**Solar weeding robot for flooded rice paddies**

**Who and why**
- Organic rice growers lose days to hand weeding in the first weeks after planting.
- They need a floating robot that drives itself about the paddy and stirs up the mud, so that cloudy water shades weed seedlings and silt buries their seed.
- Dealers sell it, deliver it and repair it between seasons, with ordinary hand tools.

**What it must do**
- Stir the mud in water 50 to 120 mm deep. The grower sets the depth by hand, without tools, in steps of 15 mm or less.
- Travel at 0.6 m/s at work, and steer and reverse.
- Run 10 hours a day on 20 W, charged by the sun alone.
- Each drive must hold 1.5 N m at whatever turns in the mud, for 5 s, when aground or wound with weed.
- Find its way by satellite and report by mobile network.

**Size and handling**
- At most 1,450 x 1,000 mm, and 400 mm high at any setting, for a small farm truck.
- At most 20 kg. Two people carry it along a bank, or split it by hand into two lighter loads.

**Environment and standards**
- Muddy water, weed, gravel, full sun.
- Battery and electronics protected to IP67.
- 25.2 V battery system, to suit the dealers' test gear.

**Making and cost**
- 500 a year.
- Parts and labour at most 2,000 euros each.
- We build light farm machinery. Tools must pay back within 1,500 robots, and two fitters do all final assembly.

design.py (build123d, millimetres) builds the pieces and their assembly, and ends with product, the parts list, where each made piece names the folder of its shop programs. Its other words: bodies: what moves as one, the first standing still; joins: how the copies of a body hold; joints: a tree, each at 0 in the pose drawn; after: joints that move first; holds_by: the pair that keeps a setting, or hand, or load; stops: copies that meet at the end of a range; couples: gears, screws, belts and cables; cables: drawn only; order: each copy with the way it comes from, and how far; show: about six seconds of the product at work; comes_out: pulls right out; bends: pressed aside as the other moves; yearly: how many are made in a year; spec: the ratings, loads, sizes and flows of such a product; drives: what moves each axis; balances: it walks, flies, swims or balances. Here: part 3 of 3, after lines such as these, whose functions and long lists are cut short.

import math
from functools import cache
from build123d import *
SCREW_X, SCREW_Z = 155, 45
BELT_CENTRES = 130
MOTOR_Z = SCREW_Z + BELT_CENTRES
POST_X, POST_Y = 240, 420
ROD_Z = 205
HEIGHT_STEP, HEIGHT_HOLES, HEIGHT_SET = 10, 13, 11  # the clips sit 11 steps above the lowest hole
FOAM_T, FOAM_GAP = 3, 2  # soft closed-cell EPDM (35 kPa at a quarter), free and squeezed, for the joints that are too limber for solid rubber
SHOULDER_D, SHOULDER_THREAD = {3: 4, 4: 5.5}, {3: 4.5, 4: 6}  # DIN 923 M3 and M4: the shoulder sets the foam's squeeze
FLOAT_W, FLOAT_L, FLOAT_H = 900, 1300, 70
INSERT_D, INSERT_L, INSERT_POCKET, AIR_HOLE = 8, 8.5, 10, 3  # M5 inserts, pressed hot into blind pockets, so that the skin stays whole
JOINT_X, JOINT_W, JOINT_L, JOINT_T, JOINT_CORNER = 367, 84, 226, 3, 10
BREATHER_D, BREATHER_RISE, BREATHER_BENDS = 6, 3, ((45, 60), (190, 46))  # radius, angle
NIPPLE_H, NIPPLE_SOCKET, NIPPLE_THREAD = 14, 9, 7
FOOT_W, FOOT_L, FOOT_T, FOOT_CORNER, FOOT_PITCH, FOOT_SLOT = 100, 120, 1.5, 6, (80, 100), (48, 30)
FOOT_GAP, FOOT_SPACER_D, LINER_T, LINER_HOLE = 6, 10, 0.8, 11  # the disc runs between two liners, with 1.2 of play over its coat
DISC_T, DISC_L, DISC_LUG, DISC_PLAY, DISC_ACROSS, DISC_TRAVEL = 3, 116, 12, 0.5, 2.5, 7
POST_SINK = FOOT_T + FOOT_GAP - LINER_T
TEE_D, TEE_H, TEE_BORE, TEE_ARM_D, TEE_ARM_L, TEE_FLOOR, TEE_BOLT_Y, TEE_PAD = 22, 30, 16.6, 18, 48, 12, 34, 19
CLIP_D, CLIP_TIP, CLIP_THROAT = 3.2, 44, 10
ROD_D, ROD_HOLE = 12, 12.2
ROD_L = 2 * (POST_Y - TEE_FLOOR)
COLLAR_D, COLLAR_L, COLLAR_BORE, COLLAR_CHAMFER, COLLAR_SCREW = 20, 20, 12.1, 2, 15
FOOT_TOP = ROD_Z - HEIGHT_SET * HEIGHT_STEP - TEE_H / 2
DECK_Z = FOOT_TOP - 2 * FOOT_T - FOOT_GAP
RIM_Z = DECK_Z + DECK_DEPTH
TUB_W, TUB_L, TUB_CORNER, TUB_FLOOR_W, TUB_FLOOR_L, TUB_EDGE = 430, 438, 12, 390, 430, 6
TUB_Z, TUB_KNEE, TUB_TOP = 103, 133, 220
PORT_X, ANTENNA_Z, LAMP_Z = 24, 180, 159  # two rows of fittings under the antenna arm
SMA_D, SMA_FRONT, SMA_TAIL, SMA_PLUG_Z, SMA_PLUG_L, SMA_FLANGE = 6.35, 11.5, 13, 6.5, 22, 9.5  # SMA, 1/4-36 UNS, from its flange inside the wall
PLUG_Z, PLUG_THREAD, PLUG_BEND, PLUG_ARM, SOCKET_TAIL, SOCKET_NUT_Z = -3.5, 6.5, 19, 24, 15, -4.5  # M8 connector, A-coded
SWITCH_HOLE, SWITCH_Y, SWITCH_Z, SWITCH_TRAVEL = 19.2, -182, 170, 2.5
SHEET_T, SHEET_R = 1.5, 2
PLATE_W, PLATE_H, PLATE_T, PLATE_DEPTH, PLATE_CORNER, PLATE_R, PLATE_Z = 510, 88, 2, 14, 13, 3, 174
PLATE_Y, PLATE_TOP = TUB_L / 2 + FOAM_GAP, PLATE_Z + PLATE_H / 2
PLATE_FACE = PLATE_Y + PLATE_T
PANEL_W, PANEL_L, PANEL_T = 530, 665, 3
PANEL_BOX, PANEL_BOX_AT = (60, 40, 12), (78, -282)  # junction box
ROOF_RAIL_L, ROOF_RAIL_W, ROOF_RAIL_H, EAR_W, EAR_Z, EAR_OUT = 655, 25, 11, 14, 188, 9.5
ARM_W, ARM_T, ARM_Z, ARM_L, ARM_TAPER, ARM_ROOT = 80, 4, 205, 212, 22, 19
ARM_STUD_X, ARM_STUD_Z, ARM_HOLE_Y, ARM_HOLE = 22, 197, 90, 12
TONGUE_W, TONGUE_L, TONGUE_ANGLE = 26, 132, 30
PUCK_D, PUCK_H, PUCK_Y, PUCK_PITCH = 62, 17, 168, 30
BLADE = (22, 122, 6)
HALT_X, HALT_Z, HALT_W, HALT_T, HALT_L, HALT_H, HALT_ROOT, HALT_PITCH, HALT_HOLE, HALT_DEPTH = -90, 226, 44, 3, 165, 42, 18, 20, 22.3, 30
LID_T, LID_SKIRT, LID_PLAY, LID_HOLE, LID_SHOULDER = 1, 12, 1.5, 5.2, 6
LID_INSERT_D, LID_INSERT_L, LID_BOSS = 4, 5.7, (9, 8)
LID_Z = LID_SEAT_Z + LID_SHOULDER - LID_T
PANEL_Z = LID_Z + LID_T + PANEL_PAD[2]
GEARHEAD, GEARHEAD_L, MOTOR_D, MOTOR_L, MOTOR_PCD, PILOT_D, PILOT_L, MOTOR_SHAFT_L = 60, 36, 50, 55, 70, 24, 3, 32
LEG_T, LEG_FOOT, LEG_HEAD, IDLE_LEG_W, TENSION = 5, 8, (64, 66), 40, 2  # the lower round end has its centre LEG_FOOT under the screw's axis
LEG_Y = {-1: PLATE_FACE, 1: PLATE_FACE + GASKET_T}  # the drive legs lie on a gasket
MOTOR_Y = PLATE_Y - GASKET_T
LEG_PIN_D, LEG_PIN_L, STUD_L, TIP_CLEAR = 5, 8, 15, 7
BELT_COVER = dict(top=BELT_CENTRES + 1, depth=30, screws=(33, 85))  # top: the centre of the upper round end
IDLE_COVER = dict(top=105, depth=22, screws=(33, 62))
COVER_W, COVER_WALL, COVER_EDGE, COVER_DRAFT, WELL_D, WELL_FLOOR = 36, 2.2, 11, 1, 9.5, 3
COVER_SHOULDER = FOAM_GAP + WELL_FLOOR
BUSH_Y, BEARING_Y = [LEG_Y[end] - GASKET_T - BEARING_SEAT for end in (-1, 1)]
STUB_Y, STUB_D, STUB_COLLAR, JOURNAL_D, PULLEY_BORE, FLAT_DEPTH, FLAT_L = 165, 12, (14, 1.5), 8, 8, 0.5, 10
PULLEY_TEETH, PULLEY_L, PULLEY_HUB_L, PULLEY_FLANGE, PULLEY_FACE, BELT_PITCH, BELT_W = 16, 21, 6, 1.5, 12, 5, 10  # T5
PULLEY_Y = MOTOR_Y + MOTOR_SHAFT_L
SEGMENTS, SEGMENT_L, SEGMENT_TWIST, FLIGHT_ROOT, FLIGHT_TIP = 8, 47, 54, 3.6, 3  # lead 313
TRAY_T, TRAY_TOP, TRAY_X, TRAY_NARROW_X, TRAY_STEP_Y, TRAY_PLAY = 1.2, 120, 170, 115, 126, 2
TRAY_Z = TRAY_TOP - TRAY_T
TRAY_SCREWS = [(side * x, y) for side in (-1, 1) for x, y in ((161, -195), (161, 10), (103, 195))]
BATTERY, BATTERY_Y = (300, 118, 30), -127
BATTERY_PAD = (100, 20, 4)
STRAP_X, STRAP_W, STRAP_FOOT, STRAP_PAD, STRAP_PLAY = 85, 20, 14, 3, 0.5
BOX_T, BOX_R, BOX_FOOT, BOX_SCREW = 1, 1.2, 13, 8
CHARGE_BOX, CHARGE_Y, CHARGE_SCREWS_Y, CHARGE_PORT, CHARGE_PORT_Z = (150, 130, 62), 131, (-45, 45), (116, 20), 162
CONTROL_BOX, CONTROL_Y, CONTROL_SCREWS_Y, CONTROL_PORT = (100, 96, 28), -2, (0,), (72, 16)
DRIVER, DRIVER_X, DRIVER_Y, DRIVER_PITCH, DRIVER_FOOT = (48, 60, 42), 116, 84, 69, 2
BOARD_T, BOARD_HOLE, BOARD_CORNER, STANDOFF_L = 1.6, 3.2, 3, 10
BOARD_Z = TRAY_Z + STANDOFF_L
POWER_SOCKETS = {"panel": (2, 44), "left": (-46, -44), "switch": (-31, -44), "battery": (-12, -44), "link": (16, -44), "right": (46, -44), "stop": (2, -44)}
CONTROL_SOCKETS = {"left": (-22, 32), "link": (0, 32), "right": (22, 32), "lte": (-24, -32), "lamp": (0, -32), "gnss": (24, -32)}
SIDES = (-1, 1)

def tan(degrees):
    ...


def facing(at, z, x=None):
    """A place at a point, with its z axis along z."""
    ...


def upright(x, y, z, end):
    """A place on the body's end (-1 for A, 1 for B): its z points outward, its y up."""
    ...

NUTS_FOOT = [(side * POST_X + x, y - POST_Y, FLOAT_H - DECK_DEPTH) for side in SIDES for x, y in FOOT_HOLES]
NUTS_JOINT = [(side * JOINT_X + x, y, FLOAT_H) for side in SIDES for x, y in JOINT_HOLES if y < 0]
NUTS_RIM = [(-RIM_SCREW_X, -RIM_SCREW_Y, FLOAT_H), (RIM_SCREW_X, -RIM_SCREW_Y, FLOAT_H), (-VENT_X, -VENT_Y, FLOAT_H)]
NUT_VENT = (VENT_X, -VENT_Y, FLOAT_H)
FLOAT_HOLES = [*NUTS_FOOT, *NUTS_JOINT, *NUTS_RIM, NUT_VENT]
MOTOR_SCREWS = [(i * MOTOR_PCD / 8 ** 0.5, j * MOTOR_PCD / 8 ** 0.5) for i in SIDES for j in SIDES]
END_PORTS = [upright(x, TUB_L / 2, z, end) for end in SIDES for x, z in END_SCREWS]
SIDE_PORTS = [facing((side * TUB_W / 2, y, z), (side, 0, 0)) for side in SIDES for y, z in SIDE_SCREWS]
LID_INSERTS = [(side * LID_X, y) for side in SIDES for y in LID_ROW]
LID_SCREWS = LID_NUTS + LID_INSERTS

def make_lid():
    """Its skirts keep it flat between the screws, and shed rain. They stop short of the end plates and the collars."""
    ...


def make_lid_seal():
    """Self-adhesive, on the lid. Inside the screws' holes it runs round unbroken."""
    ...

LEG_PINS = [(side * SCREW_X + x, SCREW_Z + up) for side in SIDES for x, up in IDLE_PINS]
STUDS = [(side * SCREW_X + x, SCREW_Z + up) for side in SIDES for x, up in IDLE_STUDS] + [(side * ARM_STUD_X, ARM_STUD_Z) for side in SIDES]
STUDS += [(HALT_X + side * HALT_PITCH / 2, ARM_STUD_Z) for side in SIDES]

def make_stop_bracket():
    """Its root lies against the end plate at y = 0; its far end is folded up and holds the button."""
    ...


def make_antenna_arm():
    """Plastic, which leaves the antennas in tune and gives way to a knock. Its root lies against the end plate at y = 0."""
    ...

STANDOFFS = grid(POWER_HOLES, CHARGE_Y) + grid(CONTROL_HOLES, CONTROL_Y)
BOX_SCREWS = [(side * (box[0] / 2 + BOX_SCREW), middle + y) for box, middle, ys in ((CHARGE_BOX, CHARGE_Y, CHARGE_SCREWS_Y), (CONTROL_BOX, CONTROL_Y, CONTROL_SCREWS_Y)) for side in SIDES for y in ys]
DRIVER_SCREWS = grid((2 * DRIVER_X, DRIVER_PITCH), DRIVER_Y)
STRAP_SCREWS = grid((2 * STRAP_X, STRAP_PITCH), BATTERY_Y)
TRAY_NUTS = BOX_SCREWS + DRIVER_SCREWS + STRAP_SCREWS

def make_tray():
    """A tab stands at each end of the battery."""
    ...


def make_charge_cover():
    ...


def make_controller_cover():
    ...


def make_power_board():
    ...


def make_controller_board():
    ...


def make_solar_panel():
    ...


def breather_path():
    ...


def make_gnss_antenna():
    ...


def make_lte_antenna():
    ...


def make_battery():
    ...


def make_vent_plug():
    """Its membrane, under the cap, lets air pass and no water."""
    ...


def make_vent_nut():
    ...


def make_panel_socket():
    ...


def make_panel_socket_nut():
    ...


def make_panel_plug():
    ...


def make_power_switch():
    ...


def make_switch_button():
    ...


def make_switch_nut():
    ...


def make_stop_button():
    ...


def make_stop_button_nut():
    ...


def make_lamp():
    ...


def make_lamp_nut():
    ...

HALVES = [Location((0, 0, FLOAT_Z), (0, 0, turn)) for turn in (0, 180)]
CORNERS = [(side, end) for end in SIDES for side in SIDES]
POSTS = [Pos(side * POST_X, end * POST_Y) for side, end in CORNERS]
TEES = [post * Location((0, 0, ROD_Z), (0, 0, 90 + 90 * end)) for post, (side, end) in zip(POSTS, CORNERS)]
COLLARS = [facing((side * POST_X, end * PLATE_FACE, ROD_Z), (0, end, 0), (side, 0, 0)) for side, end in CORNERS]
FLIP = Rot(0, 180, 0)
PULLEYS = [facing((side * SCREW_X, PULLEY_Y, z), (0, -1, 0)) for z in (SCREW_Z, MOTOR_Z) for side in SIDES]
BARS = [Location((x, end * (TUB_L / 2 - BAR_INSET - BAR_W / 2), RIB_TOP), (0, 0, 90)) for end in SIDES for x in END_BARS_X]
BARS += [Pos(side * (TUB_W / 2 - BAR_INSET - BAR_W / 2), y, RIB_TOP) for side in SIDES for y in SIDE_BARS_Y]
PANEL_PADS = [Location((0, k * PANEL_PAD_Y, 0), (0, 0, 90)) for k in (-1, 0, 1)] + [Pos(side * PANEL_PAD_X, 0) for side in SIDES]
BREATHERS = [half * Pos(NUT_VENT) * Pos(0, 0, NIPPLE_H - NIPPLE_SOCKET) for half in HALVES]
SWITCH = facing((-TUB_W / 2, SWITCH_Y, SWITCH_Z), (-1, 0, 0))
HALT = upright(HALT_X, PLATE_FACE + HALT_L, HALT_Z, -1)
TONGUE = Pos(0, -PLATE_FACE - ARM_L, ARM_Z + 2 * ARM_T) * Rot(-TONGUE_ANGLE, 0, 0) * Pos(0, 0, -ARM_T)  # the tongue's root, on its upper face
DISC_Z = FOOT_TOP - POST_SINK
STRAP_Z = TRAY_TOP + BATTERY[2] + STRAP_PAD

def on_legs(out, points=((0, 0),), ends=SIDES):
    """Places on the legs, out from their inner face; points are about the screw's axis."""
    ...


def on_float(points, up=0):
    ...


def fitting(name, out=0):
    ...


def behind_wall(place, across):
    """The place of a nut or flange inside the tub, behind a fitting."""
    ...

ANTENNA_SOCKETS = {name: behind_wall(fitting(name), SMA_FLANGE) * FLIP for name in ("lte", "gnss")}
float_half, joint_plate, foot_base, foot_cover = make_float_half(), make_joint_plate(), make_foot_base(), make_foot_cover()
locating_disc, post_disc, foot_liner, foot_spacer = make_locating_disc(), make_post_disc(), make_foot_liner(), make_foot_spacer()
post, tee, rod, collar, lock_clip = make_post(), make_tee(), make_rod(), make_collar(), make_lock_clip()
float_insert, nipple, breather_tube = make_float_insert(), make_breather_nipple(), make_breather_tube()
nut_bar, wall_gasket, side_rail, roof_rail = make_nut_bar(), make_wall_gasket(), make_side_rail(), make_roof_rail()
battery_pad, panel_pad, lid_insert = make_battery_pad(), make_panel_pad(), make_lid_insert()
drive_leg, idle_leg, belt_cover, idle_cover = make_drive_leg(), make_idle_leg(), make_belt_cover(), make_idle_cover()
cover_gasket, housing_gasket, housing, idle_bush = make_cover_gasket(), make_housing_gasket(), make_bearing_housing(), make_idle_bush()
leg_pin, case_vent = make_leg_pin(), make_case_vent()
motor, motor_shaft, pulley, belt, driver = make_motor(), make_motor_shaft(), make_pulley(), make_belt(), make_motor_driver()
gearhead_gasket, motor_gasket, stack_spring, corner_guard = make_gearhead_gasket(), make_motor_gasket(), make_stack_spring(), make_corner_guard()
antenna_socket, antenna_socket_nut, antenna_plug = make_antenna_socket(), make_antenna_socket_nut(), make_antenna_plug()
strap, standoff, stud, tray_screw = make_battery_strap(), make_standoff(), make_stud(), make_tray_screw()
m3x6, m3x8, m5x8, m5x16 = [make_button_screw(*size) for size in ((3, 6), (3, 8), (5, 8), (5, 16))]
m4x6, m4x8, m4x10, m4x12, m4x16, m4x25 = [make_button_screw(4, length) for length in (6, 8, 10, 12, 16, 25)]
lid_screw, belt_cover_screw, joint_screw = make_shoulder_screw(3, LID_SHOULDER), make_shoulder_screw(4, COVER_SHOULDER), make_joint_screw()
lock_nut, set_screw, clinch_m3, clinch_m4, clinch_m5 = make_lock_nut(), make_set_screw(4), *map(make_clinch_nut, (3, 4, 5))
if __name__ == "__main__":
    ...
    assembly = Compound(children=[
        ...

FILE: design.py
        *[place * facing(at, way) * set_screw for place in PULLEYS for at, way in (((PULLEY_BORE / 2 - FLAT_DEPTH + 4, 0, PULLEY_HUB_L / 2), (1, 0, 0)), ((0, PULLEY_BORE / 2 + 4, PULLEY_HUB_L / 2), (0, 1, 0)))],  # Pulley screw
        *[place * belt for place in on_legs(PULLEY_Y - LEG_Y[1] - PULLEY_HUB_L - PULLEY_FLANGE - PULLEY_FACE / 2, ends=[1])],  # Belt
        *[place * cover_gasket for place in on_legs(LEG_T + FOAM_GAP - FOAM_T, ends=[1])],  # Cover gasket
        *[place * belt_cover for place in on_legs(LEG_T + FOAM_GAP, ends=[1])],  # Belt cover
        *[place * case_vent for place in on_legs(LEG_T + FOAM_GAP + BELT_COVER["depth"] - COVER_WALL, [(0, BELT_CENTRES)], [1])],  # Case vent
        *[place * idle_cover for place in on_legs(LEG_T, ends=[-1])],  # Idle cover
        *[place * belt_cover_screw for place in on_legs(LEG_T + COVER_SHOULDER, [(0, y) for y in BELT_COVER["screws"]], [1])],  # Belt cover screw
        *[place * m4x8 for place in on_legs(LEG_T + WELL_FLOOR, [(0, y) for y in IDLE_COVER["screws"]], [-1])],  # Idle cover screw
        Location((0, 0, TRAY_Z)) * make_tray(),  # Tray-1
        *[Location((x, y, TRAY_Z)) * standoff for x, y in STANDOFFS],  # Standoff
        *[Location((x, y, TRAY_Z)) * FLIP * clinch_m3 for x, y in TRAY_NUTS],  # Tray nut
        *[Location((x, y, TRAY_TOP)) * tray_screw for x, y in TRAY_SCREWS],  # Tray screw
        Location((0, CHARGE_Y, BOARD_Z)) * make_power_board(),  # Power board-1
        Location((0, CONTROL_Y, BOARD_Z)) * make_controller_board(),  # Controller board-1
        *[Location((x, y, BOARD_Z + BOARD_T)) * m3x6 for x, y in STANDOFFS],  # Board screw
        Location((0, CHARGE_Y, TRAY_TOP + CHARGE_BOX[2] - BOX_T)) * make_charge_cover(),  # Charge cover-1
        Location((0, CONTROL_Y, TRAY_TOP + CONTROL_BOX[2] - BOX_T)) * make_controller_cover(),  # Controller cover-1
        *[Location((x, y, TRAY_TOP + BOX_T)) * m3x6 for x, y in BOX_SCREWS],  # Cover screw
        *[Location((x, y, TRAY_TOP + SHEET_T)) * m3x6 for x, y in STRAP_SCREWS],  # Strap screw
        *[Location((side * DRIVER_X, DRIVER_Y, TRAY_TOP)) * driver for side in SIDES],  # Motor driver
        *[Location((x, y, TRAY_TOP + DRIVER_FOOT)) * m3x6 for x, y in DRIVER_SCREWS],  # Driver screw
        Location((0, BATTERY_Y, TRAY_TOP)) * make_battery(),  # Battery-1
        *[Location((side * STRAP_X, BATTERY_Y, STRAP_Z)) * strap for side in SIDES],  # Battery strap
        *[Location((side * STRAP_X, BATTERY_Y, STRAP_Z - BATTERY_PAD[2])) * battery_pad for side in SIDES],  # Battery pad
        *[place * antenna_socket for place in ANTENNA_SOCKETS.values()],  # Antenna socket
        *[fitting(name) * antenna_socket_nut for name in ANTENNA_SOCKETS],  # Antenna socket nut
        *[place * Pos(0, 0, SMA_PLUG_Z) * antenna_plug for place in ANTENNA_SOCKETS.values()],  # Antenna plug
        fitting("panel") * make_panel_socket(),  # Panel socket-1
        behind_wall(fitting("panel"), 12) * Pos(0, 0, -SOCKET_NUT_Z) * make_panel_socket_nut(),  # Panel socket nut-1
        fitting("panel", PLUG_Z) * make_panel_plug(),  # Panel plug-1
        fitting("vent") * make_vent_plug(),  # Vent plug-1
        behind_wall(fitting("vent"), 15) * make_vent_nut(),  # Vent nut-1
        SWITCH * make_power_switch(),  # Power switch-1
        SWITCH * make_switch_button(),  # Switch button-1
        behind_wall(SWITCH, 22) * make_switch_nut(),  # Switch nut-1
        fitting("lamp") * make_lamp(),  # Lamp-1
        behind_wall(fitting("lamp"), 13) * make_lamp_nut(),  # Lamp nut-1
        Location((0, -PLATE_FACE, ARM_Z)) * make_antenna_arm(),  # Antenna arm-1
        *[upright(side * ARM_STUD_X, PLATE_FACE + ARM_T, ARM_STUD_Z, -1) * lock_nut for side in SIDES],  # Arm nut
        Location((0, -PLATE_FACE - PUCK_Y, ARM_Z + ARM_T)) * make_gnss_antenna(),  # GNSS antenna-1
        *[Location((side * PUCK_PITCH / 2, -PLATE_FACE - PUCK_Y, ARM_Z)) * FLIP * m3x8 for side in SIDES],  # Antenna screw
        TONGUE * Pos(0, BLADE[1] / 2 + 2 - TONGUE_L) * make_lte_antenna(),  # LTE antenna-1
        Location((HALT_X, -PLATE_FACE, ARM_Z)) * make_stop_bracket(),  # Stop bracket-1
        *[upright(HALT_X + side * HALT_PITCH / 2, PLATE_FACE + HALT_T, ARM_STUD_Z, -1) * lock_nut for side in SIDES],  # Stop bracket nut
        HALT * make_stop_button(),  # Stop button-1
        HALT * Pos(0, 0, -HALT_T) * FLIP * make_stop_button_nut(),  # Stop button nut-1
        fitting("stop") * make_panel_socket(),  # Stop socket-1
        behind_wall(fitting("stop"), 12) * Pos(0, 0, -SOCKET_NUT_Z) * make_panel_socket_nut(),  # Stop socket nut-1
        fitting("stop", PLUG_Z) * Rot(0, 0, 180) * make_panel_plug(),  # Stop plug-1
        Location((0, 0, (TUB_TOP + LID_Z - FOAM_T) / 2)) * make_lid_seal(),  # Lid seal-1
        Location((0, 0, LID_Z)) * make_lid(),  # Lid-1
        *[Location((x, y, LID_Z + LID_T)) * lid_screw for x, y in LID_SCREWS],  # Lid screw
        *[place * Pos(0, 0, LID_Z + LID_T) * panel_pad for place in PANEL_PADS],  # Panel pad
        Location((0, 0, PANEL_Z)) * make_solar_panel(),  # Solar panel-1
        *[Location((side * PANEL_W / 2, end * PANEL_L / 2, PANEL_Z), (0, 0, side * (90 + 45 * end))) * corner_guard for side, end in CORNERS],  # Corner guard
        *[Location((side * (PLATE_W / 2 - SHEET_R), 0, PANEL_Z - SHEET_T), (0, 0, 90 - 90 * side)) * roof_rail for side in SIDES],  # Roof rail
        *[facing((side * (PLATE_W / 2 + SHEET_T), end * (PLATE_Y + EAR_OUT), EAR_Z), (side, 0, 0)) * m3x6 for side, end in CORNERS],  # Roof screw
        *[facing((side * POST_X, 0, ROD_Z), (0, 1, 0)) * rod for side in SIDES],  # Rod
        *[place * collar for place in COLLARS],  # Collar
        *[place * facing((ROD_D / 2 + 4, 0, COLLAR_SCREW), (1, 0, 0)) * set_screw for place in COLLARS],  # Collar screw
        *[place * tee for place in TEES],  # Tee
        *[place * facing((TEE_PAD / 2, TEE_BOLT_Y, 0), (1, 0, 0)) * m4x25 for place in TEES],  # Tee bolt
        *[place * facing((-TEE_PAD / 2, TEE_BOLT_Y, 0), (-1, 0, 0)) * lock_nut for place in TEES],  # Tee nut
        *[facing((side * POST_X, end * POST_Y, ROD_Z), (0, 0, -side * end), (-side, 0, 0)) * lock_clip for side, end in CORNERS],  # Lock clip
        *[place * float_half for place in HALVES],  # Float half
        *[place * float_insert for place in on_float(NUTS_FOOT + NUTS_JOINT + NUTS_RIM)],  # Float nut
        *[place * float_insert for place in on_float([NUT_VENT])],  # Breather nut
        *[place * nipple for place in on_float([NUT_VENT])],  # Breather nipple
        *[place * breather_tube for place in BREATHERS],  # Breather tube
        *[place * m5x8 for place in on_float(NUTS_RIM)],  # Rim screw
        *[Location((side * JOINT_X, 0, RIM_Z)) * joint_plate for side in SIDES],  # Joint plate
        *[place * joint_screw for place in on_float(NUTS_JOINT, JOINT_T)],  # Joint screw
        *[Location((side * JOINT_X, 0, RIM_Z)) * FLIP * clinch_m5 for side in SIDES],  # Centre nut
        *[Location((side * JOINT_X, 0, RIM_Z + JOINT_T)) * m5x8 for side in SIDES],  # Centre screw
        *[place * Pos(0, 0, DECK_Z) * foot_base for place in POSTS],  # Foot base
        *[place * foot_spacer for place in on_float(NUTS_FOOT, FOOT_T)],  # Foot spacer
        *[place * Pos(0, 0, z) * foot_liner for z in (DISC_Z - LINER_T, DISC_Z + DISC_T) for place in POSTS],  # Foot liner
        *[place * Pos(0, 0, DISC_Z) * locating_disc for place in POSTS[:2]],  # Locating disc

        *[place * Pos(0, 0, DISC_Z) * post_disc for place in POSTS[2:]],  # Post disc
        *[place * Pos(0, 0, FOOT_TOP) * post for place in POSTS],  # Post
        *[place * Pos(0, 0, FOOT_TOP - FOOT_T) * foot_cover for place in POSTS],  # Foot cover
        *[place * m5x16 for place in on_float(NUTS_FOOT, FOOT_TOP - DECK_Z)],  # Foot screw
    ])


# ---------------------------------------------------------------- product
def copies(name, count, first=1, step=1):
    return [f"{name}-{first + k * step}" for k in range(count)]


def made(folder, material, finish, *threads, **more):
    return {"folder": folder, "material": material, "finish": finish, **({"threads": list(threads)} if threads else {}), **more}


def bought(name, material, finish, grams, *threads, **more):
    return {"bought": name, "material": material, "finish": finish, "grams": grams, **({"threads": list(threads)} if threads else {}), **more}


def standard(name):
    return {"bought": name, "material": "stainless steel 304", "finish": "stainless steel"}


def thread(d, pitch, start, end, male=False):
    return {"male": male, "d": d, "pitch": pitch, "from": list(start), "to": list(end)}


def put(names, way=None, travel=30, **more):
    names = [names] if isinstance(names, str) else names
    return {"put": names, **({"from": list(way), "travel": travel} if way else {}), **more}


def group(name, *steps):
    return {"group": name, "steps": list(steps)}


def cable(d, *points, finish="black rubber"):
    return {"d": d, "finish": finish, "through": [["chassis", list(at), list(way)] for at, way in points]}


X, Y, Z, _X, _Y, _Z = (1, 0, 0), (0, 1, 0), (0, 0, 1), (-1, 0, 0), (0, -1, 0), (0, 0, -1)
SHEET, BAR, STEEL, RUBBER = "aluminium 5052-H32", "aluminium 6061-T6", "stainless steel 304", "rubber EPDM"
GREEN, POST_GREEN, GREY = "#62e055 plastic", "#2fb457 paint", "#8e9294 plastic"
MOTOR = "brushless gear motor 60 mm square, 24 V 30 W 1.8 A, 10:1, 300 rpm, 0.77 N m, Hall sensors"
PUSH_BUTTON = "panel push button 19 mm, latching, flush, 5 A, IP67"
SMA_SOCKET = "SMA bulkhead socket, rear mount, with O-ring, nut and coaxial tail, IP67"
M8_SOCKET = "circular connector M8 A, 3 pins, panel, front mount, with O-ring, 60 V, 3 A, IP67"
HALT_SOCKET = "circular connector M8 A, 4 pins, panel, front mount, with O-ring, 30 V, 3 A, IP67"
HALT_BUTTON = "emergency stop button 22 mm, red 40 mm mushroom, latching, twist to release, two normally closed contacts, potted, with lead, IP67"
VENT = "membrane vent plug M12 x 1.5 with O-ring and locknut, IP68"
LAMP = "panel indicator lamp 10 mm, LED, 5 V DC, IP67"
NAMES = ("left", "right")  # as seen from end A
SOCKET_Z, PORT_Y = BOARD_Z + BOARD_T + 1, CHARGE_Y - CHARGE_BOX[1] / 2 - 2

PIECES = {
    "Float half": made("float_half", "HDPE", GREEN),
    "Joint plate": made("joint_plate", SHEET, "aluminium"),
    "Foot base": made("foot_base", SHEET, "#5fd273 paint"),
    "Foot cover": made("foot_cover", SHEET, "#5fd273 paint"),
    "Foot liner": made("foot_liner", "acetal (POM)", "black plastic"),
    "Locating disc": made("locating_disc", BAR, POST_GREEN),
    "Post disc": made("post_disc", BAR, POST_GREEN),
    "Post": made("post", BAR, POST_GREEN),
    "Tee": made("tee", "PA6-GF30", "#2fb457 plastic"),
    "Rod": made("rod", BAR, "aluminium"),
    "Collar": made("collar", BAR, POST_GREEN),
    "Tub": made("tub", "PP-GF30", "#dfe2df plastic"),
    "Nut bar": made("nut_bar", BAR, "aluminium"),
    "Plate spacer": made("plate_spacer", BAR, "aluminium"),
    "Rail spacer": made("rail_spacer", BAR, "aluminium"),
    "Wall gasket": made("wall_gasket", "foam", "black rubber"),
    "Motor gasket": made("motor_gasket", SHEET, "black rubber"),
    "Gearhead gasket": made("gearhead_gasket", SHEET, "black rubber"),
    "Lid": made("lid", SHEET, "aluminium"),
    "Lid seal": made("lid_seal", "foam", "black rubber"),
    "Battery pad": made("battery_pad", "foam", "black rubber"),
    "Panel pad": made("panel_pad", "foam", "black rubber"),
    "Antenna end plate": made("antenna_end_plate", SHEET, "aluminium"),
    "Motor end plate": made("motor_end_plate", SHEET, "aluminium"),
    "Side rail": made("side_rail", SHEET, "aluminium"),
    "Roof rail": made("roof_rail", SHEET, "black paint"),
    "Corner guard": made("corner_guard", RUBBER, "black rubber"),
    "Antenna arm": made("antenna_arm", "ASA", "white plastic"),
    "Stop bracket": made("stop_bracket", SHEET, "#f2c530 paint"),
    "Drive leg": made("drive_leg", BAR, "aluminium"),
    "Idle leg": made("idle_leg", BAR, "aluminium"),
    "Belt cover": made("belt_cover", "ASA", GREY),
    "Idle cover": made("idle_cover", "ASA", GREY),
    "Cover gasket": made("cover_gasket", "foam", "black rubber"),
    "Housing gasket": made("housing_gasket", SHEET, "black rubber"),
    "Bearing housing": made("bearing_housing", BAR, "aluminium"),
    "Idle bush": made("idle_bush", "acetal (POM)", "white plastic"),
    "Spine": made("spine", "aluminium 6063-T6", "aluminium"),
    "Drive stub": made("drive_stub", "stainless steel 420", "stainless steel"),
    "Idle stub": made("idle_stub", "stainless steel 420", "stainless steel"),
    "Right-hand segment": made("right_segment", "PP", "#e6e4dc plastic"),
    "Left-hand segment": made("left_segment", "PP", "#e6e4dc plastic"),
    "Screw nose": made("screw_nose", "PP", "#e6e4dc plastic"),
    "Tray": made("tray", SHEET, "aluminium"),
    "Charge cover": made("charge_cover", SHEET, "aluminium"),
    "Controller cover": made("controller_cover", SHEET, "aluminium"),
    "Battery strap": made("battery_strap", SHEET, "aluminium"),
    "Power board": made("power_board", "FR4", "green plastic"),
    "Controller board": made("controller_board", "FR4", "green plastic"),
    "Solar panel": bought("laminated solar panel 60 W, 33 V 1.8 A, 665 x 530, with junction box", "glass fibre laminate", "#41567f plastic", 1250),
    "Battery": bought("manganese lithium-ion battery pack 7S, 25.2 V 8 Ah, with protection board and thermistor", "lithium-ion cells", "#3c3f44 plastic", 1600),
    "Motor": bought(MOTOR, "aluminium", "dark grey paint", 780, *[thread(4, 0.7, (x, y, 0), (x, y, -12)) for x, y in MOTOR_SCREWS]),
    "Motor shaft": bought(MOTOR, STEEL, "stainless steel", 16),
    "Motor driver": bought("brushless motor driver 18 to 36 V, 5 A, Hall inputs, adjustable current limit and overload trip, alarm and current outputs", "ABS", "#5a5d61 plastic", 90),
    "Pulley": bought("timing pulley T5, 16 teeth, 10 mm belt, bore 8", "aluminium 6061", "aluminium", 19, thread(4, 0.7, (4, 0, 3), (9, 0, 3)), thread(4, 0.7, (0, 4, 3), (0, 9, 3))),
    "Belt": bought("timing belt T5, 10 wide, endless, 340 long, 68 teeth", "rubber", "black rubber", 8, flexible=True),
    "Bearing outer ring": standard("BEARING 608"),
    "Bearing inner ring": standard("BEARING 608"),
    # Two in each housing, both with their lips toward the water, and grease between them.
    "Lip seal": bought("rotary shaft seal 12 x 22 x 4, type A, nbr, stainless spring", "rubber", "black rubber", 2.5),
    "Spacer seal": {"bought": "ORING 7x1.5", "material": RUBBER, "finish": "black rubber"},
    "Bore circlip": bought("bore circlip DIN 472 22 x 1, groove 23 x 1.1", "stainless spring steel 301", "stainless steel", 1, flexible=True),
    "Journal circlip": bought("shaft circlip DIN 471 8 x 0.8, groove 7.6 x 0.9", "stainless spring steel 301", "stainless steel", 0.2, flexible=True),
    "Nose circlip": bought("shaft circlip DIN 471 12 x 1, groove 11.5 x 1.1", "stainless spring steel 301", "stainless steel", 0.5, flexible=True),
    "Shim": bought("spacer ring 8 x 11 x 2, stainless", STEEL, "stainless steel", 0.7),
    "Stack spring": bought("crest-to-crest wave spring 12.3 x 16, 4.5 free, 35 N at 2.5, stainless", "stainless spring steel 301", "stainless steel", 0.6),
    "Case vent": bought("self-adhesive membrane vent on a PET ring, 10 across, IP68", "PET", "white plastic", 0.03),
    "Leg pin": bought("slotted spring pin ISO 8752 5 x 8, stainless", "stainless spring steel 301", "stainless steel", 0.8),
    "Lock clip": bought("R-clip 3.2 mm, 75 long, for 22 mm, stainless", "stainless spring steel 301", "stainless steel", 8, flexible=True),
    **{name: bought("knurled heat-set insert M5, 8.5 long, for an 8 mm hole, stainless", STEEL, "stainless steel", 2.2, thread(5, 0.8, (0, 0, 0), (0, 0, -INSERT_L)))
       for name in ("Float nut", "Breather nut")},
    "Lid insert": bought("knurled heat-set insert M3, 5.7 long, for a 4 mm hole, stainless", STEEL, "stainless steel", 0.3, thread(3, 0.5, (0, 0, 0), (0, 0, -LID_INSERT_L))),
    "Breather nipple": bought("push-in fitting M5 with sealing ring, 6 mm tube, brass in a black sleeve", "brass", "black plastic", 6, thread(5, 0.8, (0, 0, 0), (0, 0, -NIPPLE_THREAD), True)),
    "Breather tube": bought("polyurethane tube 6 x 4", "TPU", "#e8f0ee plastic", 4, tube=BREATHER_D),
    "GNSS antenna": bought("active GNSS patch antenna 62 mm, side lead, IP67", "ABS", "white plastic", 70, *[thread(3, 0.5, (side * PUCK_PITCH / 2, 0, 0), (side * PUCK_PITCH / 2, 0, 6)) for side in SIDES]),
    "LTE antenna": bought("self-adhesive LTE blade antenna 122 x 22, IP67", "ABS", "#33363c plastic", 25),
    "Antenna socket": bought(SMA_SOCKET, "brass", "nickel", 5, thread(SMA_D, 0.7, (0, 0, 0), (0, 0, SMA_FRONT), True)),
    "Antenna socket nut": bought(SMA_SOCKET, "brass", "nickel", 0.4, thread(SMA_D, 0.7, (0, 0, 0), (0, 0, 2))),
    "Antenna plug": bought("SMA cable plug with gasket and boot, IP67", "brass", "nickel", 4, thread(SMA_D, 0.7, (0, 0, 0), (0, 0, SMA_FRONT - SMA_PLUG_Z))),
    "Panel socket": bought(M8_SOCKET, "brass", "nickel", 6, thread(10, 0.75, (0, 0, 0), (0, 0, -12), True), thread(8, 1, (0, 0, -4), (0, 0, 3))),
    "Panel socket nut": bought(M8_SOCKET, "brass", "nickel", 1, thread(10, 0.75, (0, 0, SOCKET_NUT_Z), (0, 0, SOCKET_NUT_Z + 2.5))),
    "Panel plug": bought("circular cable plug M8 A, 3 pins, angled, 60 V, 3 A, IP67", "PA6", "black plastic", 6, thread(8, 1, (0, 0, 0), (0, 0, PLUG_THREAD), True)),
    "Stop button": bought(HALT_BUTTON, "PA6", "#d3212c plastic", 60, thread(22, 1, (0, 0, 0), (0, 0, -16), True)),
    "Stop button nut": bought(HALT_BUTTON, "PA6", "black plastic", 3, thread(22, 1, (0, 0, 0), (0, 0, 3))),
    "Stop socket": bought(HALT_SOCKET, "brass", "nickel", 6, thread(10, 0.75, (0, 0, 0), (0, 0, -12), True), thread(8, 1, (0, 0, -4), (0, 0, 3))),
    "Stop socket nut": bought(HALT_SOCKET, "brass", "nickel", 1, thread(10, 0.75, (0, 0, SOCKET_NUT_Z), (0, 0, SOCKET_NUT_Z + 2.5))),
    "Stop plug": bought("circular cable plug M8 A, 4 pins, angled, 30 V, 3 A, IP67", "PA6", "black plastic", 6, thread(8, 1, (0, 0, 0), (0, 0, PLUG_THREAD), True)),
    "Vent plug": bought(VENT, "PA6", "black plastic", 2, thread(12, 1.5, (0, 0, 0), (0, 0, -10), True)),
    "Vent nut": bought(VENT, "PA6", "black plastic", 0.5, thread(12, 1.5, (0, 0, 0), (0, 0, 3))),
    "Power switch": bought(PUSH_BUTTON, "aluminium", "black paint", 20, thread(19, 1, (0, 0, 0), (0, 0, -16), True)),
    "Switch button": bought(PUSH_BUTTON, "aluminium", "black paint", 2),
    "Switch nut": bought("panel nut M19 x 1", "brass", "nickel", 4, thread(19, 1, (0, 0, 0), (0, 0, 3))),
    "Lamp": bought(LAMP, "brass", "nickel", 8, thread(10, 0.75, (0, 0, 0), (0, 0, -20), True)),
    "Lamp nut": bought("panel nut M10 x 0.75", "brass", "nickel", 1, thread(10, 0.75, (0, 0, 0), (0, 0, 2))),
    "Foot spacer": bought("round spacer M5 x 6, bore 5.3, outside 10, aluminium", "aluminium", "aluminium", 0.9),
    **{name: bought(f"slotted pan head screw with shoulder DIN 923 M{d} x {length}, stainless", STEEL, "stainless steel", grams, thread(d, pitch, (0, 0, -length), (0, 0, -length - SHOULDER_THREAD[d]), True))
       for name, d, pitch, length, grams in (("Lid screw", 3, 0.5, LID_SHOULDER, 1.3), ("Belt cover screw", 4, 0.7, COVER_SHOULDER, 2.2))},
    "Joint screw": bought("flanged button head screw ISO 7380-2 M5 x 10, stainless", STEEL, "stainless steel", 2.6, thread(5, 0.8, (0, 0, 0), (0, 0, -10), True)),
    # The screws of frame, float and drive, if they have no lock nut, go in with medium threadlocker.
    **{name: standard(size) for size, names in {
        "ISO7380 M3x6": ("Board screw", "Cover screw", "Strap screw", "Driver screw", "Roof screw"), "ISO7380 M3x8": ("Antenna screw",),
        "ISO7380 M4x6": ("Tab screw",), "ISO7380 M4x8": ("Idle cover screw",),
        "ISO7380 M4x10": ("Plate screw", "Rail screw"), "ISO7380 M4x12": ("Housing screw",), "ISO7380 M4x16": ("Motor screw",), "ISO7380 M4x25": ("Tee bolt",), "ISO7089 M4": ("Motor washer",),
        "ISO7380 M5x8": ("Rim screw", "Centre screw"), "ISO7380 M5x16": ("Foot screw",), "ISO4026 M4x4": ("Pulley screw", "Collar screw"),
        "ISO10511 M4": ("Leg nut", "Arm nut", "Stop bracket nut", "Tee nut"), "CLINCH M3": ("Roof nut", "Lid nut", "Tray nut"), "CLINCH M4": ("Rail nut",), "CLINCH M5": ("Centre nut",),
        f"STUD M4x{STUD_L}": ("Stud",), "STANDOFF M3x10": ("Standoff",), "TAPPING 3.5x9.5": ("Tray screw",)}.items() for name in names},
}

NUTS_A_HALF = len(FLOAT_HOLES) - 1
SEGMENT_NAMES = ("Right-hand segment", "Left-hand segment")
DISCS = copies("Locating disc", 2) + copies("Post disc", 2)
SPACERS = copies("Plate spacer", len(END_PORTS)) + copies("Rail spacer", len(SIDE_PORTS))  # two to a nut bar
INWARD = [Y] * 4 + [_Y] * 4 + [X] * 3 + [_X] * 3  # from each nut bar's wall


def screw_body(n):
    return [f"{name}-{n}" for name in ("Spine", "Drive stub", "Idle stub", "Bearing inner ring", "Shim", "Journal circlip", "Stack spring", "Pulley")] + [
        *copies(SEGMENT_NAMES[n - 1], SEGMENTS), *[copy for name in ("Screw nose", "Nose circlip", "Pulley screw") for copy in copies(name, 2, 2 * n - 1)]]


def housing_steps(k, back):
    return [put(f"Bearing housing-{k}"), put(f"Lip seal-{k}", back), put(f"Lip seal-{k + 4}", back)]


def screw_steps(n):
    """A screw's segments are welded on a mandrel, and slid onto the spine as one. Its bearing is pressed on at the bench, by a sleeve on the inner ring; the outer ring slides into the housing."""
    a, b = 2 * n - 1, 2 * n
    first, *others = copies(SEGMENT_NAMES[n - 1], SEGMENTS)
    return group(
        f"screw {n}", put(f"Spine-{n}"), put(f"Idle stub-{n}", _Y, 40), put(f"Drive stub-{n}", Y, 40),
        put(f"Screw nose-{a}", _Y, 60), put(f"Stack spring-{n}", _Y), put(f"Nose circlip-{a}", _Y),
        group(f"core {n}", put(first), *[put(copy, Y) for copy in others]), put(f"@core {n}", Y, 500),
        put(f"Screw nose-{b}", Y, 80), put(f"Nose circlip-{b}", Y, 60),
        group(f"housing {n}", *housing_steps(n + 2, _Y)), put(f"@housing {n}", Y, 60), put([f"Bearing outer ring-{n}", f"Bearing inner ring-{n}"], Y, 40),
        put(f"Bore circlip-{n + 2}", Y, 40), put(f"Shim-{n}", Y, 40), put(f"Journal circlip-{n}", Y, 40), put(f"Housing gasket-{n + 2}", Y, 40))


def idle_leg_steps(n):
    """An idle leg with its housing, seals and bush."""
    return group(
        f"leg {n}", *housing_steps(n, Y), put(f"Idle bush-{n}", _Y), put(f"Bore circlip-{n}", _Y), put(f"Housing gasket-{n}", _Y),
        put(f"Idle leg-{n}", _Y), put(copies("Housing screw", 3, 3 * n - 2), _Y))


def bar_steps(k):
    """A nut bar plugs into the wall by its two spacers, and their O-rings keep it there."""
    inward = INWARD[k - 1]
    return [
        group(f"bar {k}", put(f"Nut bar-{k}"), put(SPACERS[2 * k - 2:2 * k], inward)), put(f"@bar {k}", inward, 15),
        put(copies("Spacer seal", 2, 2 * k - 1), [-v for v in inward], 10)]


def drive_steps(n):
    return [
        group(f"motor {n}", put([f"Motor-{n}", f"Motor shaft-{n}"]), put(f"Gearhead gasket-{n}", Y, 40)), put(f"@motor {n}", path=[[0, -50, 0], [0, 0, 120]]),
        put(f"Motor gasket-{n}", Y, 40), put(f"Drive leg-{n}", Y, 40), put(copies("Motor washer", 4, 4 * n - 3), Y), put(copies("Motor screw", 4, 4 * n - 3), Y),
        screw_steps(n), put(f"@screw {n}", path=[[0, -60, 0], [0, 0, -120]]), put(copies("Housing screw", 3, 3 * n + 4), Y),
        idle_leg_steps(n), put(f"@leg {n}", _Y, 60), put(copies("Leg pin", 2, 2 * n - 1), _Y), put(copies("Leg nut", 4, 4 * n - 3), _Y),
        put(f"Idle cover-{n}", _Y), put(copies("Idle cover screw", 2, 2 * n - 1), _Y, 40),
        group(f"belt {n}", put(copies("Pulley", 2, n, 2)), put(f"Belt-{n}", in_place="wound")),  # the endless belt is looped over both pulleys
        put(f"@belt {n}", Y), put(copies("Pulley screw", 2, 2 * n - 1, 4), X, 10), put(copies("Pulley screw", 2, 2 * n, 4), Z, 10),
        group(f"cover {n}", put(f"Belt cover-{n}"), put([f"Case vent-{n}", f"Cover gasket-{n}"], _Y, 40)), put(f"@cover {n}", Y, 40), put(copies("Belt cover screw", 2, 2 * n - 1), Y, 45)]


def rail_steps(n, out):
    return [
        group(f"rail {n}", put(f"Side rail-{n}"), put(copies("Rail nut", 3, 3 * n - 2), Y), put(copies("Rail nut", 3, 3 * n + 4), _Y)),
        put(f"@rail {n}", out, 60), put(copies("Rail screw", 6, 6 * n - 5), out)]


def corner_steps(k):
    side, end = CORNERS[k - 1]
    return [
        put(f"Collar-{k}", (0, end, 0), 200), put(f"Collar screw-{k}", (side, 0, 0)), put(f"Tee-{k}", (0, end, 0), 50),
        put(f"Tee bolt-{k}", (-end, 0, 0), 40), put(f"Tee nut-{k}", (end, 0, 0))]


ORDER = [
    put("Tub-1"), put(copies("Lid insert", len(LID_INSERTS)), Z, 15), *[step for k in range(1, len(BARS) + 1) for step in bar_steps(k)],
    group("end A", put("Antenna end plate-1"), put(copies("Stud", len(STUDS)), Y), put("Roof nut-1", X, 10), put("Roof nut-2", _X, 10), put(copies("Lid nut", 6), _Z, 5)),
    put("@end A", _Y), put(copies("Plate screw", 8), _Y),
    group("end B", put("Motor end plate-1"), put("Roof nut-3", X, 10), put("Roof nut-4", _X, 10), put(copies("Lid nut", 6, 7), _Z, 5), put(copies("Wall gasket", 2), _Y)),
    put("@end B", Y), put(copies("Plate screw", 8, 9), Y),
    *rail_steps(1, _X), *rail_steps(2, X), put(copies("Tab screw", 6), _Y), put(copies("Tab screw", 6, 7), Y),
    *drive_steps(1), *drive_steps(2),
    group(
        "tray", put("Tray-1"), put(copies("Standoff", len(STANDOFFS)), _Z), put(copies("Tray nut", len(TRAY_NUTS)), _Z),
        put(["Power board-1", "Controller board-1", "Battery-1", *copies("Motor driver", 2)], Z, 50), put(copies("Board screw", len(STANDOFFS)) + copies("Driver screw", 4), Z, 50),
        put(copies("Battery pad", 2), Z), put(copies("Battery strap", 2), Z, 80), put(copies("Strap screw", len(STRAP_SCREWS)), Z, 80)),
    put("@tray", Z, 130), put(copies("Tray screw", len(TRAY_SCREWS)), Z, 120),
    put(["Power switch-1", "Switch button-1"], _X, 60), put("Switch nut-1", X, 40),
    put("Vent plug-1", _Y), put("Vent nut-1", Y, 10), put("Panel socket-1", _Y), put("Panel socket nut-1", Y, 15), put("Stop socket-1", _Y), put("Stop socket nut-1", Y, 15), put("Lamp-1", _Y, 40), put("Lamp nut-1", Y),
    put(copies("Antenna socket", 2), Y, 15), put(copies("Antenna socket nut", 2), _Y, 15),
    put(["Charge cover-1", "Controller cover-1"], Z, 110), put(copies("Cover screw", len(BOX_SCREWS)), Z, 110),  # after all cables are plugged into the open boards
    group("arm", put("Antenna arm-1"), put(["GNSS antenna-1", "LTE antenna-1"], Z), put(copies("Antenna screw", 2), _Z)),
    put("@arm", _Y), put(copies("Arm nut", 2), _Y), put(copies("Antenna plug", 2), _Y, 10),
    group("stop", put("Stop bracket-1"), put("Stop button-1", _Y, 40), put("Stop button nut-1", Y, 40)),
    put("@stop", _Y), put(copies("Stop bracket nut", 2), _Y), put("Stop plug-1", _Y, 10),
    put(copies("Rod", 2), Y, ROD_L), *[step for k in range(1, 5) for step in corner_steps(k)],
    group("lid", put("Lid-1"), put("Lid seal-1", _Z), put(copies("Panel pad", len(PANEL_PADS)), Z)), put("@lid", Z), put(copies("Lid screw", len(LID_SCREWS)), Z),
    group("roof", put("Solar panel-1"), put(copies("Roof rail", 2), _Z), *[put(f"Corner guard-{k}", (side, end, 0), 10) for k, (side, end) in enumerate(CORNERS, 1)]),
    put("@roof", Z, 60), put(copies("Roof screw", 2, 1, 2), _X), put(copies("Roof screw", 2, 2, 2), X), put("Panel plug-1", _Y, 10),
    *[group(f"post {k}", put(DISCS[k - 1]), put(f"Post-{k}", Z)) for k in range(1, 5)],
    group(
        "float", put(copies("Float half", 2)), put(copies("Float nut", 2 * NUTS_A_HALF) + copies("Breather nut", 2), Z),
        *[group(f"joint {n}", put(f"Joint plate-{n}"), put(f"Centre nut-{n}", _Z)) for n in (1, 2)], put("@joint 1", Z), put("@joint 2", Z),
        put(copies("Foot base", 4), Z), put(copies("Joint screw", 16) + copies("Centre screw", 2) + copies("Rim screw", 6), Z),
        put(copies("Foot spacer", 16), Z), put(copies("Foot liner", 4), Z), *[put(f"@post {k}", Z) for k in range(1, 5)],
        put(copies("Foot liner", 4, 5), Z, 170), put(copies("Foot cover", 4), Z, 170), put(copies("Foot screw", 16), Z),
        put(copies("Breather nipple", 2), Z), put(copies("Breather tube", 2), Z, 15)),
    put("@float", _Z, 260),  # in the shop and in the field it is the body that is lowered onto the float
    put(copies("Lock clip", 2, 1, 2), _X, 70), put(copies("Lock clip", 2, 2, 2), X, 70),
]


def power_socket(name):
    """The first two points of a cable from the power board: its socket, and the port in the cover."""
    x, y = POWER_SOCKETS[name]
    return ((x, CHARGE_Y + y, SOCKET_Z), Z), ((x, PORT_Y, CHARGE_PORT_Z), _Y)


def control_socket(name, aside=0):
    x, y = CONTROL_SOCKETS[name][0] + aside, CONTROL_SOCKETS[name][1]
    return ((x, CONTROL_Y + y, SOCKET_Z), Z), ((x, CONTROL_Y + y, TRAY_TOP + CONTROL_BOX[2] + 2), Z)


def backward(points):
    return [(at, tuple(-v for v in way)) for at, way in reversed(points)]


def drive_cables(side, name):
    socket_y, socket_z = DRIVER_Y - DRIVER[1] / 2 - 3, TRAY_TOP + 30
    return [
        cable(4.5, *power_socket(name), ((side * 75, 22, 156), (side, 0, 0)), ((side * (DRIVER_X - DRIVER[0] / 4), socket_y, socket_z), Y), finish="red rubber"),
        cable(4, *control_socket(name), ((side * 45, 18, 172), (side, -0.6, 0)), ((side * 100, 10, 160), (side, 0, -0.2)), ((side * (DRIVER_X + DRIVER[0] / 4), socket_y, socket_z), Y), finish="grey rubber"),
        cable(5.5, ((side * SCREW_X, MOTOR_Y - GEARHEAD_L - MOTOR_L, MOTOR_Z), _Y), ((side * SCREW_X, 104, 188), (0, -0.6, 0.8)), ((side * 135, DRIVER_Y, 205), (-side, 0, 0)), ((side * DRIVER_X, DRIVER_Y, TRAY_TOP + DRIVER[2] + 3), _Z))]


def antenna_leads(name, *points):
    """From the controller to the socket in the wall, and from the plug through the arm to the antenna."""
    x, y, z = ANTENNA_SOCKETS[name].position
    return [
        cable(2.8, *control_socket(name), ((x, -62, z), _Y), ((x, y + SMA_TAIL, z), _Y)),
        cable(3, ((x, y - SMA_PLUG_Z - SMA_PLUG_L, z), _Y), ((x, -PLATE_FACE - ARM_HOLE_Y, ARM_Z + ARM_T / 2), (0, -0.7, 0.7)), *points)]


BLADE_FOOT = tuple((TONGUE * Pos(0, 2 - TONGUE_L + BLADE[1], BLADE[2] / 2)).position)
ON_ARM = ARM_Z + ARM_T + 2.5

# Supply rails
#   PV    33 V 1.8 A    solar panel -> M8 plug and socket -> power board J1 -> step-down charger, 29.4 V -> fuse
#         The charger is off unless its own comparators, which the panel feeds, find the pack between 0 and 45 C and not yet full (28.5 V).
#   BAT   25.2 V 8 Ah   battery and its thermistor -> J2 -> 10 A fuse
#   DRIVE 25.2 V 2 x 4.3 A peak   fuse -> relay -> J4, J5 -> left and right motor driver, whose current limit is set to 4.3 A
#   ON    25.2 V 0.3 A  fuse -> 1 A fuse -> J3 -> power switch -> J3 -> the 5 V converter, and J7 -> stop button -> J7 -> the relay's coil, which the controller holds on
#   5 V   1 A           converter -> J6 -> controller board, which makes 3.3 V
# Each motor: one cable with three phases and Hall sensors from its driver. Each driver: one cable to the controller, with speed, direction and enable in, and pulses, alarm and current out.
# Overload: a driver trips by itself after 5 s over the motor's rated 1.8 A. The controller sums each current squared, and slows, backs off or rests before that.
# GNSS and LTE antenna: a coaxial lead each, by an SMA plug and socket, to the controller. Lamp: two wires from the controller.
# The stop button drops the relay, and so cuts both drives without the controller. Its second contact tells the controller,
# which then leaves the relay off until the power switch has gone off and on.
# The power switch drops the relay too. So does the controller: on a stop sent by LTE, a stall, a third trip or a tilt,
# and when both currents fall to those of screws that run dry, as they do in a level lift.
# Supply cables are sheathed pairs of 0.75 mm2 (the battery's has a third core, for its thermistor; the panel's are 0.25 mm2), and end in keyed plugs.
# Each kind of lead has a plug of its own: battery VH 3, drivers' supply VH 2, lamp XH 2, switch XH 3, panel XH 4, controller XH 6, drivers' signals XH 7, stop button PH 4.
CABLES = [
    cable(4, power_socket("panel")[0], ((12, CHARGE_Y + 14, CHARGE_PORT_Z), (0.3, -1, 0)), ((31, PORT_Y, CHARGE_PORT_Z), _Y), ((38, -30, 157), _Y), ((PORT_X, SOCKET_TAIL - TUB_L / 2, LAMP_Z), _Y)),
    cable(4, ((PORT_X + PLUG_ARM, -TUB_L / 2 - PLUG_Z - PLUG_BEND, LAMP_Z), X), ((74, -248, 180), (0.2, -0.6, 1)), ((*PANEL_BOX_AT, PANEL_Z - PANEL_BOX[2]), (0, -0.4, 1))),
    cable(4, *power_socket("stop"), ((-11, 34, 160), _Y), ((-12, -40, 158), _Y), ((-PORT_X, SOCKET_TAIL - TUB_L / 2, LAMP_Z), _Y)),
    cable(4, ((-PORT_X - PLUG_ARM, -TUB_L / 2 - PLUG_Z - PLUG_BEND, LAMP_Z), _X), ((-64, -256, 180), (0, -0.8, 0.6)), ((-55, -310, 196), (0, -1, 0.4)), ((-68, -342, 219), (-1, -0.2, 0.4)), ((HALT_X, HALT_DEPTH - PLATE_FACE - HALT_L, HALT_Z), _Y)),
    cable(5, *power_socket("battery"), ((-30, 15, 184), (-0.6, -1, 0)), ((-95, -25, 160), (-0.6, -0.6, -0.6)), ((-115, BATTERY_Y + BATTERY[1] / 2, TRAY_TOP + BATTERY[2] / 2), _Y), finish="red rubber"),
    cable(4.5, *power_socket("switch"), ((-62, 12, 190), (-0.7, -1, 0)), ((-145, -110, 178), (-0.2, -1, 0)), ((37 - TUB_W / 2, SWITCH_Y, SWITCH_Z), _X)),
    cable(4, *power_socket("link"), ((8, 46, 164), (-0.6, -1, 0)), *backward(control_socket("link")), finish="grey rubber"),
    *drive_cables(-1, "left"), *drive_cables(1, "right"),
    *[cable(1.8, *control_socket("lamp", x), ((x, -56, 168), _Y), ((x, 22 - TUB_L / 2, LAMP_Z), _Y), finish=f"{colour} rubber") for x, colour in ((-1.25, "red"), (1.25, "black"))],
    *antenna_leads("gnss", ((15, -336, ON_ARM + 4), (-0.7, -1, -0.1)), ((0, PUCK_D / 2 - PLATE_FACE - PUCK_Y, ON_ARM + 2), _Y)),
    *antenna_leads("lte", ((-29, -340, ON_ARM + 3), (-0.2, -1, -0.1)), ((-PUCK_D / 2 - 4, -PLATE_FACE - PUCK_Y, ON_ARM), _Y), ((-17, -424, ON_ARM + 1), (1, -0.4, 0)), (BLADE_FOOT, (0, -1, tan(TONGUE_ANGLE)))),
]

FLOAT_COPIES = {
    "Float half": 2, "Float nut": 2 * NUTS_A_HALF, "Breather nut": 2, "Breather nipple": 2, "Breather tube": 2, "Rim screw": 6, "Joint plate": 2, "Joint screw": 16,
    "Centre nut": 2, "Centre screw": 2, "Foot base": 4, "Foot spacer": 16, "Foot liner": 8, "Locating disc": 2, "Post disc": 2, "Post": 4, "Foot cover": 4, "Foot screw": 16}
CLIP_PULL = CLIP_TIP + TEE_BORE / 2  # clear of the post
CLIPS_OUT = {f"clip {k}": CLIP_PULL for k in range(1, 5)}
LOWEST = HEIGHT_SET * HEIGHT_STEP + POST_SINK - DISC_T  # the tees rest on the discs

product = {
    "name": "Solar paddy weeding float robot",
    "yearly": 500,
    "pieces": PIECES,
    "bodies": {
        "chassis": ["Tub-1"],
        "float": [copy for name, count in FLOAT_COPIES.items() for copy in copies(name, count)],
        **{f"{name} screw": screw_body(n) for n, name in enumerate(NAMES, 1)},
        **{f"{name} motor": [f"Motor shaft-{n}", f"Pulley-{n + 2}", *copies("Pulley screw", 2, 2 * n + 3)] for n, name in enumerate(NAMES, 1)},
        **{f"clip {k}": [f"Lock clip-{k}"] for k in range(1, 5)},
        "button": ["Switch button-1"],
    },
    "joins": [
        *[[f"Float nut-{k + 1}", f"Float half-{k // NUTS_A_HALF + 1}", "press"] for k in range(2 * NUTS_A_HALF)],
        *[[f"Breather nut-{n}", f"Float half-{n}", "press"] for n in (1, 2)],
        *[[f"Centre nut-{n}", f"Joint plate-{n}", "press"] for n in (1, 2)],
        *[[copy, "Tub-1", "press"] for copy in copies("Lid insert", len(LID_INSERTS))],
        *[[f"Breather tube-{n}", f"Breather nipple-{n}", "press"] for n in (1, 2)],  # gripped by the fitting's collet
        *[[f"Post-{k}", copy, "weld"] for k, copy in enumerate(DISCS, 1)],  # TIG
        *[[copy, f"Nut bar-{k // 2 + 1}", "press"] for k, copy in enumerate(SPACERS)],
        *[[f"Leg pin-{k + 1}", copy, "press"] for k in range(len(LEG_PINS)) for copy in (f"Idle leg-{k // 2 + 1}", "Antenna end plate-1")],
        *[[copy, "Motor end plate-1", "glue"] for copy in copies("Wall gasket", 2)],
        *[[copy, "Antenna end plate-1", "press"] for copy in copies("Stud", len(STUDS)) + copies("Roof nut", 2) + copies("Lid nut", 6)],
        *[[copy, "Motor end plate-1", "press"] for copy in copies("Roof nut", 2, 3) + copies("Lid nut", 6, 7)],
        *[[f"Rail nut-{k + 1}", f"Side rail-{k // 3 % 2 + 1}", "press"] for k in range(12)],
        *[[copy, "Tray-1", "press"] for copy in copies("Standoff", len(STANDOFFS)) + copies("Tray nut", len(TRAY_NUTS))],
        *[[f"Lip seal-{k + 1}", f"Bearing housing-{k % 4 + 1}", "press"] for k in range(8)],
        *[[f"Idle bush-{n}", f"Bearing housing-{n}", "press"] for n in (1, 2)],
        *[[f"Bearing inner ring-{n}", f"Drive stub-{n}", "press"] for n in (1, 2)],
        *[[f"{name} stub-{n}", f"Spine-{n}", "press"] for n in (1, 2) for name in ("Drive", "Idle")],
        *[[f"{name}-{k}", f"{name}-{k + 1}", "weld"] for name in SEGMENT_NAMES for k in range(1, SEGMENTS)],  # hot plate
        *[[f"{name}-{n}", f"Belt cover-{n}", "glue"] for n in (1, 2) for name in ("Cover gasket", "Case vent")],
        *[[copy, "Solar panel-1", "glue"] for copy in copies("Roof rail", 2)],  # acrylic foam tape, not drawn
        *[[copy, "Solar panel-1", "glue"] for copy in copies("Corner guard", 4)],
        *[[copy, "Lid-1", "glue"] for copy in ["Lid seal-1", *copies("Panel pad", len(PANEL_PADS))]],
        ["LTE antenna-1", "Antenna arm-1", "glue"],
    ],
    "joints": [
        *[{"name": f"{name} {part}", "type": "hinge", "on": "chassis", "moves": f"{name} {part}", "at": [side * SCREW_X, BEARING_Y, z], "axis": [0, 1, 0]}
          for part, z in (("screw", SCREW_Z), ("motor", MOTOR_Z)) for side, name in zip(SIDES, NAMES)],
        *[{"name": f"clip {k}", "type": "slide", "on": "chassis", "moves": f"clip {k}", "at": [side * POST_X, end * POST_Y, ROD_Z], "axis": [side, 0, 0], "range": [0, CLIP_PULL], "comes_out": True}
          for k, (side, end) in enumerate(CORNERS, 1)],
        {"name": "height", "type": "slide", "on": "chassis", "moves": "float", "at": [-POST_X, -POST_Y, ROD_Z], "axis": [0, 0, 1], "range": [(HEIGHT_SET + 1 - HEIGHT_HOLES) * HEIGHT_STEP, LOWEST],
         "after": CLIPS_OUT, "comes_out": True, "holds_by": ["Lock clip-1", "Post-1"]},
        {"name": "power", "type": "slide", "on": "chassis", "moves": "button", "at": [-TUB_W / 2, SWITCH_Y, SWITCH_Z], "axis": [1, 0, 0], "range": [0, SWITCH_TRAVEL]},
    ],
    "stops": [{"joint": "height", "at": LOWEST, "between": ["Tee-1", "Locating disc-1"]}],
    "bends": [[f"Lock clip-{k}", f"Tee-{k}"] for k in range(1, 5)],
    "couples": [{"follows": f"{name} motor", "drive": f"{name} screw", "between": [f"Pulley-{n + 2}", f"Pulley-{n}"], "belt": f"Belt-{n}"} for n, name in enumerate(NAMES, 1)],
    # After the belt; the peak is that of the drivers' limit of 4.3 A. It works at 200 rpm, where the lead gives 1.04 m/s and about 0.55 is left after slip.
    # Water, seals and mud then take about 0.25 N m a screw: 9 W a motor, and 20 W with the boards. The full 300 rpm is for wind and for turns.
    "drives": [{"joint": f"{name} screw", "by": [f"Motor-{n}", f"Motor shaft-{n}"], "rated": 0.73, "peak": 1.7, "speed": 1800} for n, name in enumerate(NAMES, 1)],
    "balances": True,  # it floats
    "cables": CABLES,
    "order": ORDER,
    "show": [
        {"move": CLIPS_OUT, "seconds": 0.6},
        {"move": {"height": 60}, "seconds": 1},
        {"move": dict.fromkeys(CLIPS_OUT, 0), "seconds": 0.6},
        {"move": {"power": SWITCH_TRAVEL}, "seconds": 0.3},
        {"move": {"left screw": 1080, "right screw": -1080}, "seconds": 2.4, "steady": True},  # ahead
        {"move": {"left screw": 1620, "right screw": -540}, "seconds": 1.4, "steady": True},  # turning on the spot
    ],
    "spec": {
        "size": [FLOAT_W, FLOAT_L, None], "grams": 16900, "volts": 25.2, "watts": 20, "run_hours": 10, "ip": 67,
        "loads": [{"joint": f"{name} screw", "newton_metres": 1.5} for name in NAMES],  # aground or wound with weed, for the 5 s until its driver trips
        # Each half of the float breathes through its nipple and tube.
        "flows": [{"of": "air", "bar": 0.01, "bore": 2, "in": list((place * Pos(0, 0, -NIPPLE_H)).position), "out": list((place * Pos(breather_path() @ 0.98)).position)} for place in BREATHERS]},
}
